**Kick-off: plastic cable gland, M20**

Panel builders and electricians need a plastic cable gland that leads a round, unarmoured cable through an enclosure wall, seals it and takes the pull on it. They work on pumps, outdoor cabinets and wash-down machines, often on a ladder. They want one stock item for all their common cables. We plan for 2,000,000 a year.

**What it must fit**
- Round cable of 6 to 13 mm, to EN 62444.
- A tapped M20 x 1.5 hole, or a plain hole of 20.2 to 20.5 mm with a customer's locknut 5 mm high. Walls are up to 7 mm thick.
- Open spanners of 24 mm.
- Crowded walls: the gland stays within a 30 mm circle, and as delivered rises no more than 40 mm above the wall.

**What it must do**
- Arrive as one unit. The installer pushes the cable through without taking anything apart.
- Keep water out to IP68, at 5 bar for 30 minutes, along the cable and at the wall.
- Hold the cable against a pull of 30 N at 6 mm and 55 N at 13 mm.
- Take a tightening torque of 4 N m without damage, also after long standing in water.
- Work from -30 to +80 °C.
- Stay tight on vibrating machines.
- Open again for service, with whatever seals the cable renewable.

**Who makes it**
We are a mid-sized maker of electrical fittings. We have a tool room, turning and milling, stamping presses, injection moulding, die casting and assembly lines. Suppliers do extrusion, rubber and silicone moulding, die cutting, plating and standard seals.

# The design

## Three leaks and one pull

Water can pass between cable and rubber, between rubber and body, and between body and wall. Each path needs its own seal. At 5 bar, friction alone will not keep a loose sleeve tight at its foot.

With a rubber friction of 0.6, the pull needs 55 / 0.6 = 92 N of total grip on a 13 mm cable, and 50 N on a 6 mm one.

The hard load is the installer's 4 N m. The range is the other difficulty: a hole that passes 13 mm must close on less than half that diameter.

## Closing from 13 mm to 6 mm

| Way to close | At the brief's limits | Verdict |
|---|---|---|
| Rubber bush squashed lengthways | A 13.2 x 17.1 mm sleeve has 93 mm² of section. Filling the space round a 6 mm cable takes 201 mm², so it must shorten by more than half | Too much strain |
| Two inserts, for thin and thick cable | Easy on the rubber | The installer must take the gland apart to choose |
| Springy fingers round a sleeve, straight slots | From 17.2 to 9 mm across, the pitch per finger falls from 4.5 to 2.4 mm | Fingers at most 2.4 mm wide, with 2.1 mm gaps for rubber to escape |
| Springy fingers, slanted to overlap | Fingers stay 4.4 to 4.65 mm wide and slide over each other | Chosen |

There are twelve fingers, 10 mm long and moulded with the body. Each has a flat inside and a leading edge bevelled at 30 degrees, which slides under its neighbour. The slots are about 0.7 mm wide, enough for steel blades in the mould.

Rubber keeps its volume, so a sleeve that shrank smoothly would fill 12.4 mm round a 6 mm cable. It will crease instead, so the heads must reach about 9 mm across. That leaves 1.5 mm for a 1.95 mm wall. The fingers then lean by asin(4.2 / 10), or 25 degrees.

## Everything inside a 24 mm spanner

The radial stack, as diameters:

- cable 13
- sleeve 13.2 to 17.1
- fingers 17.2 to 20.2
- nut thread 20.5 at its crests and 22 at its roots
- flats 23.9

The crown clears the nut's crests by 0.15 mm a side. The nut's thinnest wall, at the middle of a flat over the top of the thread, is about 0.85 mm. There is nothing left to give to thicker fingers.

## The cone angle

A cone in the cap nut pushes the finger tips inward. It runs from 20.4 to 13.5 mm, or 3.45 mm in radius.

- **20 degrees to the axis:** the cone is 9.5 mm long instead of 5.3 mm. Cap and stroke each grow by 4.2 mm, and the open gland stands 43 mm above the wall. The limit is 40 mm.
- **45 degrees:** with friction of 0.2, each newton along the axis gives 0.67 N inward. At 33 degrees it gives 1.02 N. The fingers would carry half as much load again for the same grip.
- **33 degrees** is chosen.

The cap travels 8 mm, 5.3 turns at 1.5 mm pitch, until its skirt meets the body's hexagon. I estimate 1.1 turns to seal on 13 mm and 4.4 turns on 6 mm, still to be tested.

The thread's lead angle is atan(1.5 / (π x 21.15)) = 1.3 degrees, against a friction angle of about 11 degrees, so the thread holds itself. Two ribs 0.2 mm high on the cone catch behind the fingers' trailing edges every 30 degrees, as a guard against vibration.

## What 4 N m does to the fingers

On a 13 mm cable, axial force = 4000 / (10.6 x tan 12.3° + 9.7 x 0.2 / 0.71) = about 800 N. On a 6 mm cable the cone bears at a smaller radius, and the force is about 950 N.

- **Cap thread:** on a 13 mm cable about 3.7 turns are engaged. 800 / (3.7 x 51 mm²) = 4 MPa in shear, a quarter of the 17 MPa or so (0.58 x 30) at which even soaked PA6 yields.
- **Finger roots:** each is 0.65 mm thick at the leading edge and thins to about 0.35 mm at the trailing edge, some 2.3 mm² in all. 800 / 12 / 2.3 = 29 MPa, and on a 6 mm cable 950 / 12 / 2.3 = 34 MPa, before bending.

Whether conditioned polyamide carries that with the bending added isn't shown, and has to be worked out; without it, soaked PA6 is already near its yield of about 30 MPa on a 13 mm cable and past it on a 6 mm one. A thicker root would be stronger in compression but would strain more at 25 degrees of lean, where I already estimate 6 per cent. I keep the thin root and mould the body in PA612, which takes up about 3 per cent of water where PA6 takes about 9, and so stays stronger when soaked. It costs more, and has to be tested soaked at 4 N m on both 6 and 13 mm cables.

## Sealing the sleeve's foot

The slots and the cap thread both let water in, so the sleeve must seal to the body below them.

Moulding the rubber onto the body would do it, but then it could not be renewed. Instead the foot wedges into a seat 2 mm deep, round a lip with a 15 degree cone. The foot is 0.35 mm thicker than the seat, 19 to 27 per cent of interference. It meets the lip 0.35 / tan 15° = 1.3 mm above the floor, and the cap drives it further in. Two vents up the outer wall let the trapped air out; the seal is on the lip, so they do not bypass it.

## Sealing at the wall

A flat gasket's squeeze would depend on the installer's torque. An O-ring in a groove is squeezed by a fixed amount once the flange lands on the wall.

A 19.5 x 1.5 mm ring stretches over the groove's 20 mm inner wall. The groove is 1.1 mm deep, so the squeeze is about a quarter, and the ring fills four fifths of the groove. Outside it a land from 24 to 25.8 mm bears on the wall. The flange is 27 mm across.

The entry thread is 15 mm long: 7 mm of wall, 5 mm of locknut and 3 mm for the lead-in and a spare turn. Its first turns rise from 19 to 19.8 mm so that it starts easily.

## Pieces and how they are made

| Piece | Material | Process | What it asks of the shape |
|---|---|---|---|
| Body | PA612, unfilled | Injection moulding: two jaws, side slides, an unscrewed ring, axial cores | Slots open to the top; drafted bore; pockets 2.2 mm deep bring the hexagon's wall from 4.6 to 2.4 mm; pocket ends that a jaw must slide past are sloped |
| Cap nut | PA6, unfilled | Injection moulding; a threaded sleeve unscrews, then the cone's core draws out | Cone no wider than the thread's crests; flutes open toward the dome |
| Seal | EPDM, 55 Shore A | Compression moulding | Parted at the end faces, so no flash on a sealing band |
| O-ring | EPDM, 70 Shore A | Bought, 19.5 x 1.5 | – |

Glass-filled polyamide would crack at the fingers' strain. Polypropylene would creep and let the grip relax at 80 °C. Thermoplastic elastomer takes too much set at that heat, so the seal is a cured rubber. Two million a year pays for the complex moulds.

## Assembly

1. Push the O-ring up over the entry thread into its groove.
2. Drop the seal through the crown and press its foot onto the lip.
3. Screw the cap on by 4 mm, nearly three turns, so that the cone stands just over the finger tips.

For service, loosen the cap, disconnect the cable and draw it out. The cap then comes right off and the sleeve pulls out upward.

## Check against the brief

| Target | Verdict |
|---|---|
| 13 mm cable passes unopened | Met at nominal sizes: the narrowest place is the seal's 13.2 mm bore, with 0.2 mm to spare; the bore's tolerance, not set yet, must stay within that |
| Closes and seals on 6 mm | To be tested. The fingers' trailing edges are then at the end of the cone, so little is in reserve |
| M20 or plain hole, 7 mm wall with locknut | Met: 15 mm of entry; at the thickest wall the locknut sits partly on the lowered turns |
| 24 mm spanner | Met across the flats: 23.9 mm, and the cap's taper to 23.65 mm at the shoulder. On a 6 mm cable only 6.3 mm of height is left between flange and cap, so the body must be held with a thin spanner. An ordinary one is about 10 mm thick, so here the target is missed: the body's hexagon must grow 4.5 mm taller, which leaves 6.3 + 4.5 = 10.8 mm. Half a turn more than the estimated 4.4 would use up the spare 0.8 mm, so the spanner's fit is to be tested on a 6 mm cable at 4 N m |
| 30 mm circle | Met: 27 mm |
| 40 mm above the wall | Met: 35 mm as delivered, 27 mm shut; 39.5 and 31.5 mm with the taller hexagon |
| One unit, serviceable | Met as one unit. Renewing the sleeve is to be tested after long use on a thin cable: it has only 0.05 mm a side inside the fingers, and fingers that have taken a set narrow its way |
| IP68, 5 bar, 30 minutes | To be tested, at all three paths |
| Pull 30 N and 55 N | To be tested. At 1 N m the cone gives about 200 N inward, twice the 92 N needed at 13 mm; 6 mm is marginal, and what the heads still press there, at the end of the cone, has to be worked out |
| 4 N m | Missed when soaked, until trials show otherwise: on a 13 mm cable I expect fingers of PA6 to begin to curl at about 3 N m, so PA612 must carry 4 / 3 as much, a third more, and that is unproven. To be tested when conditioned. If the sum with bending or the trials fail, the finger roots must be redrawn |
| -30 to +80 °C | To be tested. For outdoor cabinets, light-stabilised grades of both polyamides have still to be chosen |
| Stays tight in vibration | To be tested |
| 2,000,000 a year | Not shown yet: every made piece is moulded, which suits the number, but cavities, cycle times and the pace of assembly have to be worked out |

Two points stay open on the thinnest cables. The fingers keep some set after use; if a new sleeve then won't pass, it and its seat must become narrower. And the creased rubber may swell 2 to 3 mm out of the cap's hole; whether you can allow that is still to be asked.

The model that follows still has the low hexagon. Besides the other open points above, two things hold up its release. The hexagon has to be redrawn before the moulds are cut, with the cap thread, seat, fingers and cap raised as much, and the way the fingers close on the sleeve worked through again from open to shut. And soaked bodies in PA612 must first withstand your 4 N m, on both 6 and 13 mm cables.

design.py (build123d, millimetres) builds the pieces and their assembly, and ends with product, the parts list, where each made piece names the folder of its shop programs. Its other words: bodies: what moves as one, the first standing still; joins: how the copies of a body hold; joints: a tree, each at 0 in the pose drawn; stops: copies that meet at the end of a range; followers: pushed along until they touch; order: each copy with the way it comes from, and how far; show: about six seconds of the product at work; stands: false if it is held, hung or bolted down; mounted: what a wall, door or bench holds; comes_out: pulls right out; limbs: a latch, tab or flap that bends as part of its piece; yearly: how many are made in a year; spec: the ratings, loads, sizes and flows of such a product; tools: tool points with their payload.

FILE: design.py
"""Polyamide cable gland, M20 x 1.5 with long entry thread, for round cable of 6 to 13 mm."""
import math

from build123d import *


# Body and cap nut
FLATS, CORNERS = 23.9, 27  # a tenth under spanner size 24, ISO 272
DRAFT = 0.5
PITCH, THREAD_DEPTH = 1.5, 0.85  # both threads, right hand
THREAD_PLAY = 0.2  # taken off the diameter of both outside threads
CAP_THREAD_D = 22  # trapezoidal, Tr 22 x 1.5

# Body
ENTRY_D, ENTRY_L = 20, 15  # M20 x 1.5, EN 60423, tip to flange; for a tapped wall, or a 20.2 to 20.5 hole and a locknut sold apart
ENTRY_FORM = (30, 0.3, 0.1)  # flank angle, width of the root, radius at the crest: pitch diameter 18.9, class 6g
ENTRY_TURNS, ENTRY_START = 8, 0.4  # the thread runs on to the flange; its last turns are drawn plain and formed in the tool
PILOT_D, PILOT_L = 18, 1
RUN_IN_D, RUN_IN_L = 19, 6  # the first turns are lower, to start easily
FLANGE_T = 1.6
FLANGE_EDGE = 0.6  # chamfer under the rim; between it and the groove the flange bears on the wall
GROOVE_IN, GROOVE_OUT, GROOVE_DEPTH, GROOVE_R = 20, 24, 1.1, 0.4  # squeezes the O-ring by a quarter and is filled to four fifths
HEX_TOP, HEX_EDGE = 21.5, 0.3
POCKET_W, POCKET_H, POCKET_DEPTH, POCKET_R, POCKET_EDGE = 9.2, 3.3, 2.2, 0.5, 0.2
STEEP, SLOPED = 0.25, 3.9  # how far a pocket's end closes in; a sloped end lets a mould jaw leave at 60 degrees
NECK_D, NECK_H, NECK_R = 20, 2.1, 1
CAP_FORM = (15, 0.6, 0.15)  # leaves the nut's tooth 0.15 of play along the axis
CAP_TURNS, CAP_START = 5, 22.2  # the turns under the cap are drawn plain and formed in the tool
RUN_OUT = 0.2  # chamfer at the ends of the threads
ROOT_Z = 33.5  # top of the cap thread, where the fingers begin
MOUTH_D, BORE_D, BORE_L, THROAT_D = 15.2, 14.6, 26, 13.3
CABLE_LEAD = 0.3  # chamfer at the seal's ends, and where the cable leaves the bore

# The seal's seat below the slots: an open wedge round a conical lip, vented up its outer wall
SEAT_D, LIP_D, SEAT_DEPTH, LIP_ANGLE = 17.1, 14.1, 2, 15
VENTS, VENT_R, VENT_TURNED = 2, 0.3, 5

# Finger crown: leaves that swell from a springy root to a wedge-shaped head
# Each head slides under the next like the blade of an iris, so the ring thickens as it closes: on a 6 mm cable
# the heads are 9 across inside, while their trailing edges bear on the cone's end and their tips stay under the cap's top.
FINGERS, FINGER_L = 12, 10
CROWN_IN, CROWN_D = 17.2, 20.2
ROOT_T, SWELL, BACK_DRAFT = 0.65, 4.5, 4  # thickness at the root; the flat back leans out, and is turned so that the mould leaves it
FINGER_ROOT, FINGER_TIP = (-4.6, 0.05), (-4.5, -0.1)  # trailing and leading edge along the inner flat
FINGER_LAND, TIP_R, ROOT_R = 0.5, 0.9, 0.3
FINGER_SWING = 29  # shut with no cable

# Cap nut
CAP_H, SKIRT_H = 20.5, 14.4
SHOULDER, SKIRT_EDGE, MOUTH_EDGE = 0.8, 0.3, 0.1
DOME_D, DOME_BAND, DOME_DRAFT, TOP_D = 23.6, 1.2, 1.5, 18.8
HOLE_D, HOLE_L, HOLE_R = 13.5, 1.4, 0.5  # below its straight wall the hole runs on as the closing cone
FLUTES, FLUTE_FIRST, FLUTE_STEP, FLUTE_END = 5, 2.5, 0.7, 1.4
FLUTE_R, FLUTE_TOP_R, FLUTE_DEPTH, FLUTE_NOSE = 0.25, 0.35, 0.13, 0.8
CAP_THREAD_L = 12.5  # drawn plain and formed on the core, 20.5 across its crests
CONE_D, CONE_ANGLE = 20.4, 33  # the closing cone begins inside the thread's crests, so that the core unscrews
CONE_L = (CONE_D - HOLE_D) / 2 / math.sin(math.radians(CONE_ANGLE))
CONE_Z = CAP_H - HOLE_L - CONE_L * math.cos(math.radians(CONE_ANGLE))
CATCHES, CATCH_TURNED = 2, 60  # ratchet ribs up the cone
CATCH_H, CATCH_RAMP, CATCH_CREST, CATCH_FLANK = 0.2, 2, 0.4, 0.15

# Seal, EPDM 55 Shore A
SEAL_BORE = 13.2  # passes a 13 mm cable, EN 62444
# Its wall is squeezed by a quarter under the heads after 1.1 turns on a 13 mm cable, and after 4.4 turns on a 6 mm one.
SEAL_L, RIM_D = 11.5, 15.2  # as wide as its seat; the rim covers the finger tips and is bevelled like the cone
FOOT_SQUEEZE = 0.35  # drawn fully home; the bevelled foot wedges on the lip 1.3 mm above the seat's floor, and the cap drives it in

# O-ring in the flange's groove, EPDM 70 Shore A
O_RING_BORE, O_RING_CORD = 19.5, 1.5

# As delivered: open, the cone just over the finger tips
BODY_TURNED, CAP_TURNED, CAP_Z = -60, 117, 29.5
SHUT = 360 * (CAP_Z - HEX_TOP) / PITCH  # the skirt meets the hexagon
OFF = 360 * (CAP_Z - ROOT_Z) / PITCH  # the cap leaves its thread
SMALLEST_CABLE = 4.4 * 360  # the seal is tight on a 6 mm cable


def slope(angle):
    return math.tan(math.radians(angle))


def circles(part, radius):
    return part.edges().filter_by(GeomType.CIRCLE).filter_by(lambda e: abs(e.radius - radius) < 0.01).sort_by(Axis.Z)


def threaded(profile, d, form, start, turns):
    """A round stud whose thread groove begins on -x at height start."""
    flank, root, crest_r = form
    crest = (d - THREAD_PLAY) / 2
    mouth, wing = root / 2 + THREAD_DEPTH * slope(flank), 0.48 * PITCH
    side = [(crest - THREAD_DEPTH, root / 2), (crest + 0.02, mouth), (crest + 0.02, wing), (d / 2 + 0.1, wing)]
    with BuildPart() as groove:
        with BuildLine():
            Helix(PITCH, PITCH, d / 2)
        with BuildSketch(Plane.XZ) as section:
            Polygon(*[(r, -z) for r, z in side], *reversed(side), align=None)
            fillet(section.vertices().filter_by(lambda v: abs(abs(v.Y) - mouth) < 0.001), crest_r)
        sweep(is_frenet=True)
    with BuildPart() as stud:
        with BuildSketch(Plane.XZ):
            Polygon(*profile, align=None)
        revolve(axis=Axis.Z)
        for turn in range(turns):
            with Locations(Pos(Z=start + turn * PITCH) * Rot(Z=180)):
                add(groove.part, mode=Mode.SUBTRACT)
    return stud.part


def relief():
    """The wedge that thins the finger on +x toward its root; its corner runs up beside the leading bevel."""
    back, outside, bevel = CROWN_IN / 2 + ROOT_T, CAP_THREAD_D / 2, slope(360 / FINGERS)
    lead, trail = FINGER_ROOT[1] + 0.05 - (ROOT_T - FINGER_LAND) / bevel, FINGER_ROOT[0] - 1
    with BuildPart() as wedge:
        with BuildSketch(Plane.XY.offset(ROOT_Z)):
            Polygon((back, lead), (back - (lead - trail) * slope(BACK_DRAFT), trail), (outside, trail), (outside, lead), align=None)
        extrude(amount=2 * FINGER_L, dir=(slope(SWELL), -slope(SWELL) / bevel, 1))
        fillet(wedge.edges().group_by(Axis.Z)[0].sort_by(Axis.X)[0], ROOT_R)
    return wedge.part


def crown(top):
    """The outside of the finger crown: round at the heads, relieved behind each finger."""
    with BuildPart() as envelope:
        with BuildSketch(Plane.XY.offset(ROOT_Z)):
            Circle(CROWN_D / 2)
        extrude(amount=top - ROOT_Z)
        fillet(circles(envelope, CROWN_D / 2)[-1], TIP_R)
        with PolarLocations(0, FINGERS):
            add(relief(), mode=Mode.SUBTRACT)
    return envelope.part


def finger():
    """The finger on +x: flat inside, its leading edge bevelled to ride under the next one."""
    top, inner, blank = ROOT_Z + FINGER_L, CROWN_IN / 2, CROWN_D / 2 + RUN_OUT
    with BuildPart() as leaf:
        for z, flat, (trail, lead) in ((ROOT_Z, inner, FINGER_ROOT), (top, inner + FINGER_L * slope(DRAFT), FINGER_TIP)):
            bevel = (blank - flat - FINGER_LAND) / slope(360 / FINGERS)
            with BuildSketch(Plane.XY.offset(z)):
                Polygon((flat, trail), (blank, trail), (blank, lead - bevel), (flat + FINGER_LAND, lead), (flat, lead), align=None)
        loft()
        add(crown(top), mode=Mode.INTERSECT)
    return leaf.part


def pocket(left, right):
    """The pocket in a flat that faces +x; its ends close in by left and right."""
    middle = (ENTRY_L + FLANGE_T + HEX_TOP) / 2
    with BuildPart() as core:
        with BuildSketch(Plane.YZ.offset(FLATS / 2)), Locations((0, middle)):
            RectangleRounded(POCKET_W, POCKET_H, POCKET_R)
        with BuildSketch(Plane.YZ.offset(FLATS / 2 - POCKET_DEPTH)), Locations(((left - right) / 2, middle)):
            RectangleRounded(POCKET_W - left - right, POCKET_H - 2 * STEEP, POCKET_R)
        loft()
    return core.part


def make_body():
    entry, upper, neck, pilot = (ENTRY_D - THREAD_PLAY) / 2, (CAP_THREAD_D - THREAD_PLAY) / 2, NECK_D / 2, PILOT_D / 2
    neck_top, floor, seat, lip = HEX_TOP + NECK_H, ROOT_Z - SEAT_DEPTH, SEAT_D / 2, LIP_D / 2
    with BuildPart() as body:
        # hexagon on its flange
        with BuildSketch(Plane.XY.offset(ENTRY_L)):
            RegularPolygon(FLATS / 2, 6, major_radius=False)
            Circle(CORNERS / 2, mode=Mode.INTERSECT)
        extrude(amount=HEX_TOP - ENTRY_L)
        fillet(body.faces().sort_by(Axis.Z)[-1].edges(), HEX_EDGE)
        with BuildSketch(Plane.XY.offset(ENTRY_L)):
            Circle(CORNERS / 2)
        extrude(amount=FLANGE_T)
        chamfer(body.faces().sort_by(Axis.Z)[0].edges(), FLANGE_EDGE)
        # pockets in opposite pairs
        for angle, ends in ((30, (STEEP, SLOPED)), (90, (STEEP, STEEP)), (150, (SLOPED, SLOPED))):
            with PolarLocations(0, 2, start_angle=angle):
                add(pocket(*ends), mode=Mode.SUBTRACT)
        fillet([edge for flat in body.faces() for mouth in flat.inner_wires() for edge in mouth.edges()], POCKET_EDGE)
        # neck
        with BuildSketch(Plane.XY.offset(HEX_TOP)):
            Circle(neck)
        extrude(amount=NECK_H)
        fillet(circles(body, neck)[0], NECK_R)
        # O-ring groove
        with BuildSketch(Plane.XZ), Locations(((GROOVE_IN + GROOVE_OUT) / 4, ENTRY_L)):
            RectangleRounded((GROOVE_OUT - GROOVE_IN) / 2, 2 * GROOVE_DEPTH, GROOVE_R)
        revolve(axis=Axis.Z, mode=Mode.SUBTRACT)
        # entry thread
        blank = [(0, 0), (pilot, 0), (pilot, PILOT_L), (RUN_IN_D / 2, PILOT_L + RUN_OUT), (entry, RUN_IN_L), (entry, ENTRY_L), (0, ENTRY_L)]
        add(threaded(blank, ENTRY_D, ENTRY_FORM, ENTRY_START, ENTRY_TURNS))
        # cap thread
        blank = [(0, neck_top), (neck, neck_top), (upper, neck_top + RUN_OUT), (upper, ROOT_Z - RUN_OUT), (CROWN_D / 2 + RUN_OUT, ROOT_Z), (0, ROOT_Z)]
        add(threaded(blank, CAP_THREAD_D, CAP_FORM, CAP_START, CAP_TURNS), rotation=(0, 0, 180))
        # bore and seal seat
        with BuildSketch(Plane.XZ):
            Polygon((0, 0), (MOUTH_D / 2, 0), (BORE_D / 2, BORE_L), (THROAT_D / 2, floor), (THROAT_D / 2, ROOT_Z), (0, ROOT_Z), align=None)
            Polygon((lip + SEAT_DEPTH * slope(LIP_ANGLE), floor), (seat - SEAT_DEPTH * slope(DRAFT), floor), (seat, ROOT_Z), (lip, ROOT_Z), align=None)
        revolve(axis=Axis.Z, mode=Mode.SUBTRACT)
        chamfer(circles(body, MOUTH_D / 2)[0], CABLE_LEAD)
        with BuildSketch(Plane.XY.offset(floor)), PolarLocations(seat, VENTS, start_angle=VENT_TURNED):
            Circle(VENT_R)
        extrude(amount=SEAT_DEPTH, mode=Mode.SUBTRACT)
        # finger crown
        with PolarLocations(0, FINGERS):
            add(finger())
    return body.part


def flute():
    """One grip flute: it widens toward the dome and runs out in a point."""
    with BuildPart() as cutter:
        with BuildSketch(Plane.XZ):
            Polygon((0, FLUTE_END), (FLUTE_R, FLUTE_END + FLUTE_NOSE), (FLUTE_TOP_R, SKIRT_H + 1), (0, SKIRT_H + 1), align=None)
        revolve(axis=Axis.Z)
    return cutter.part


def catch():
    """The ratchet rib on +x: its ramp rides over the heads in tightening, its steep flank meets a trailing edge in loosening."""
    with BuildPart() as rib:
        with BuildSketch(Plane(Pos(CONE_D / 2, 0, CONE_Z) * Rot(Y=-CONE_ANGLE))):
            Polygon((CATCH_H, -CATCH_RAMP), (CATCH_H, CATCH_FLANK), (-CATCH_H, 0), (-CATCH_H, -CATCH_CREST), align=None)
        extrude(amount=CONE_L)
        Cylinder(HOLE_D / 2 + 0.05, 2 * CAP_H, mode=Mode.SUBTRACT)
    return rib.part


def make_cap_nut():
    bore, hole, dome, corner = CAP_THREAD_D / 2, HOLE_D / 2, DOME_D / 2, CORNERS / 2
    with BuildPart() as cap:
        # skirt: a hexagon with blunted corners and a conical shoulder
        with BuildSketch():
            RegularPolygon(FLATS / 2, 6, major_radius=False)
        extrude(amount=SKIRT_H, taper=DRAFT)
        with BuildSketch(Plane.XZ):
            Polygon((0, 0), (corner - SKIRT_EDGE, 0), (corner, SKIRT_EDGE), (corner - SKIRT_H * slope(DRAFT), SKIRT_H - SHOULDER),
                    (dome, SKIRT_H), (0, SKIRT_H), align=None)
        revolve(axis=Axis.Z, mode=Mode.INTERSECT)
        # two groups of flutes on each flat
        with PolarLocations(FLATS / 2 + FLUTE_R - FLUTE_DEPTH, 6, start_angle=30):
            with Locations([(0, side * (FLUTE_FIRST + k * FLUTE_STEP)) for side in (1, -1) for k in range(FLUTES)]):
                add(flute(), rotation=(0, -DRAFT, 0), mode=Mode.SUBTRACT)
        # dome
        with BuildSketch(Plane.XZ):
            with BuildLine():
                Polyline((TOP_D / 2, CAP_H), (0, CAP_H), (0, SKIRT_H), (dome, SKIRT_H))
                band = Line((dome, SKIRT_H), (dome - DOME_BAND * slope(DOME_DRAFT), SKIRT_H + DOME_BAND))
                TangentArc(band @ 1, (TOP_D / 2, CAP_H), tangent=band % 1)
            make_face()
        revolve(axis=Axis.Z)
        # thread, closing cone and cable hole
        with BuildSketch(Plane.XZ):
            Polygon((0, 0), (bore + MOUTH_EDGE, 0), (bore, MOUTH_EDGE), (bore, CAP_THREAD_L), (CONE_D / 2, CAP_THREAD_L + RUN_OUT),
                    (CONE_D / 2, CONE_Z), (hole, CAP_H - HOLE_L), (hole, CAP_H), (0, CAP_H), align=None)
        revolve(axis=Axis.Z, mode=Mode.SUBTRACT)
        fillet(circles(cap, hole), HOLE_R)
        with PolarLocations(0, CATCHES, start_angle=CATCH_TURNED):
            add(catch())
    return cap.part


def make_seal():
    """A thick sleeve, bevelled at both ends; z = 0 is level with the lip of its seat."""
    inner, outer, lip = SEAL_BORE / 2, SEAT_D / 2, LIP_D / 2 - FOOT_SQUEEZE
    with BuildPart() as seal:
        with BuildSketch(Plane.XZ) as wall:
            Polygon((lip + SEAT_DEPTH * slope(LIP_ANGLE), -SEAT_DEPTH), (outer, -SEAT_DEPTH), (outer, FINGER_L), (RIM_D / 2, SEAL_L),
                    (inner, SEAL_L), (inner, (lip - inner) / slope(LIP_ANGLE)), align=None)
            chamfer(wall.vertices().group_by(Axis.Y)[0].sort_by(Axis.X)[-1], CABLE_LEAD)
            chamfer(wall.vertices().group_by(Axis.Y)[-1].sort_by(Axis.X)[0], CABLE_LEAD)
        revolve(axis=Axis.Z)
    return seal.part


def make_o_ring():
    with BuildPart() as ring:
        Torus((O_RING_BORE + O_RING_CORD) / 2, O_RING_CORD / 2)
    return ring.part


def leaning(name, of, count, room):
    """A ring of parts of one piece that lean inward about the fingers' roots; room holds the one on +x."""
    limbs = []
    for k in range(count):
        turn = Rot(Z=k * 360 / count)
        box = (turn * room).bounding_box()
        root = Rot(Z=BODY_TURNED) * turn * Pos((CROWN_IN + ROOT_T) / 2, 0, ROOT_Z)
        limbs.append({"name": f"{name} {k + 1}", "of": of, "box": [list(box.min + (-0.05, -0.05, ROOT_R)), list(box.max + (0.05, 0.05, 0.05))],
                      "at": list(root.position), "axis": list(-root.y_axis.direction), "range": [0, FINGER_SWING]})
    return limbs


def follower(limb, pusher):
    return {"joint": limb, "between": [limb, pusher], "toward": -1}


def thread(male, d, z0, z1):
    return {"male": male, "d": d, "pitch": PITCH, "from": [0, 0, z0], "to": [0, 0, z1]}


if __name__ == "__main__":
    assembly = Compound(children=[
        Rot(Z=BODY_TURNED) * make_body(),  # Body-1
        Pos(Z=ROOT_Z) * Rot(Z=BODY_TURNED) * make_seal(),  # Seal-1
        Pos(Z=CAP_Z) * Rot(Z=CAP_TURNED) * make_cap_nut(),  # Cap nut-1
        Pos(Z=ENTRY_L + GROOVE_DEPTH - O_RING_CORD / 2) * make_o_ring(),  # O-ring-1
    ])

SECTORS, SEAL_SECTOR = 4, Pos(7, 0, SEAL_L / 2) * Box(4.8, 12.2, SEAL_L)

product = {
    "name": "Cable gland M20 x 1.5, 6 to 13 mm",
    "yearly": 2000000,
    "pieces": {
        # both of the body's threads run their whole length; only the turns drawn plain are listed
        "Body": {"folder": "body", "material": "PA612", "finish": "#d9d8db plastic", "threads": [
            thread(True, ENTRY_D, ENTRY_START + ENTRY_TURNS * PITCH, ENTRY_L), thread(True, CAP_THREAD_D, CAP_Z, ROOT_Z - RUN_OUT)]},
        "Cap nut": {"folder": "cap_nut", "material": "PA6", "finish": "#d9d8db plastic", "threads": [thread(False, CAP_THREAD_D, 0, CAP_THREAD_L)]},
        "Seal": {"folder": "seal", "material": "rubber EPDM", "finish": "black rubber"},
        "O-ring": {"bought": f"ORING {O_RING_BORE}x{O_RING_CORD}", "material": "rubber EPDM", "finish": "black rubber"},
    },
    "bodies": {"body": ["Body-1", "Seal-1", "O-ring-1"], "cap": ["Cap nut-1"]},
    # the seal's foot is wedged in its seat; the O-ring, drawn at its free size, is stretched over the groove's inner wall
    "joins": [["Seal-1", "Body-1", "press"], ["O-ring-1", "Body-1", "press"]],
    # the thread locks itself (lead angle 1.3 degrees); fingers and rubber keep its flanks loaded, and the catches hold it every 30 degrees
    "joints": [{"name": "tighten", "type": "screw", "on": "body", "moves": "cap", "at": [0, 0, CAP_Z], "axis": [0, 0, -1],
                "pitch": PITCH, "range": [OFF, SHUT], "comes_out": True}],
    "stops": [{"joint": "tighten", "at": SHUT, "between": ["Cap nut-1", "Body-1"]}],
    "limbs": leaning("finger", "Body-1", FINGERS, finger()) + leaning("seal wall", "Seal-1", SECTORS, SEAL_SECTOR),
    "followers": [follower(f"finger {k + 1}", "Cap nut-1") for k in range(FINGERS)]
    + [follower(f"seal wall {k + 1}", f"finger {k * FINGERS // SECTORS + 1}") for k in range(SECTORS)],
    "order": [{"put": ["Body-1"]},
              {"put": ["O-ring-1"], "from": [0, 0, -1], "travel": 16},
              {"put": ["Seal-1"], "from": [0, 0, 1], "travel": 15},
              {"put": ["Cap nut-1"], "from": [0, 0, 1], "travel": 32}],  # its last three turns are screwed on
    "show": [{"move": {"tighten": -360}, "seconds": 0.8}, {"move": {"tighten": SMALLEST_CABLE}, "seconds": 3}, {"move": {"tighten": 0}, "seconds": 2.2}],
    "stands": False, "mounted": ["Body-1"],
    "spec": {
        "mates": [["Body-1", "gland M20"]],
        "swap": {"pull": [0, 0, 1], "grip": "Cap nut-1", "release": "tighten", "live": False, "tools": True},
        # IP68 on a tightened cable and against the wall; neither is drawn
        "ip": 68, "grams": 11, "size": [CORNERS, CORNERS, CAP_Z + CAP_H],
        "loads": [{"joint": "tighten", "newton_metres": 4}, {"on": "Seal-1", "newtons": 55, "way": [0, 0, 1]}],
    },
}
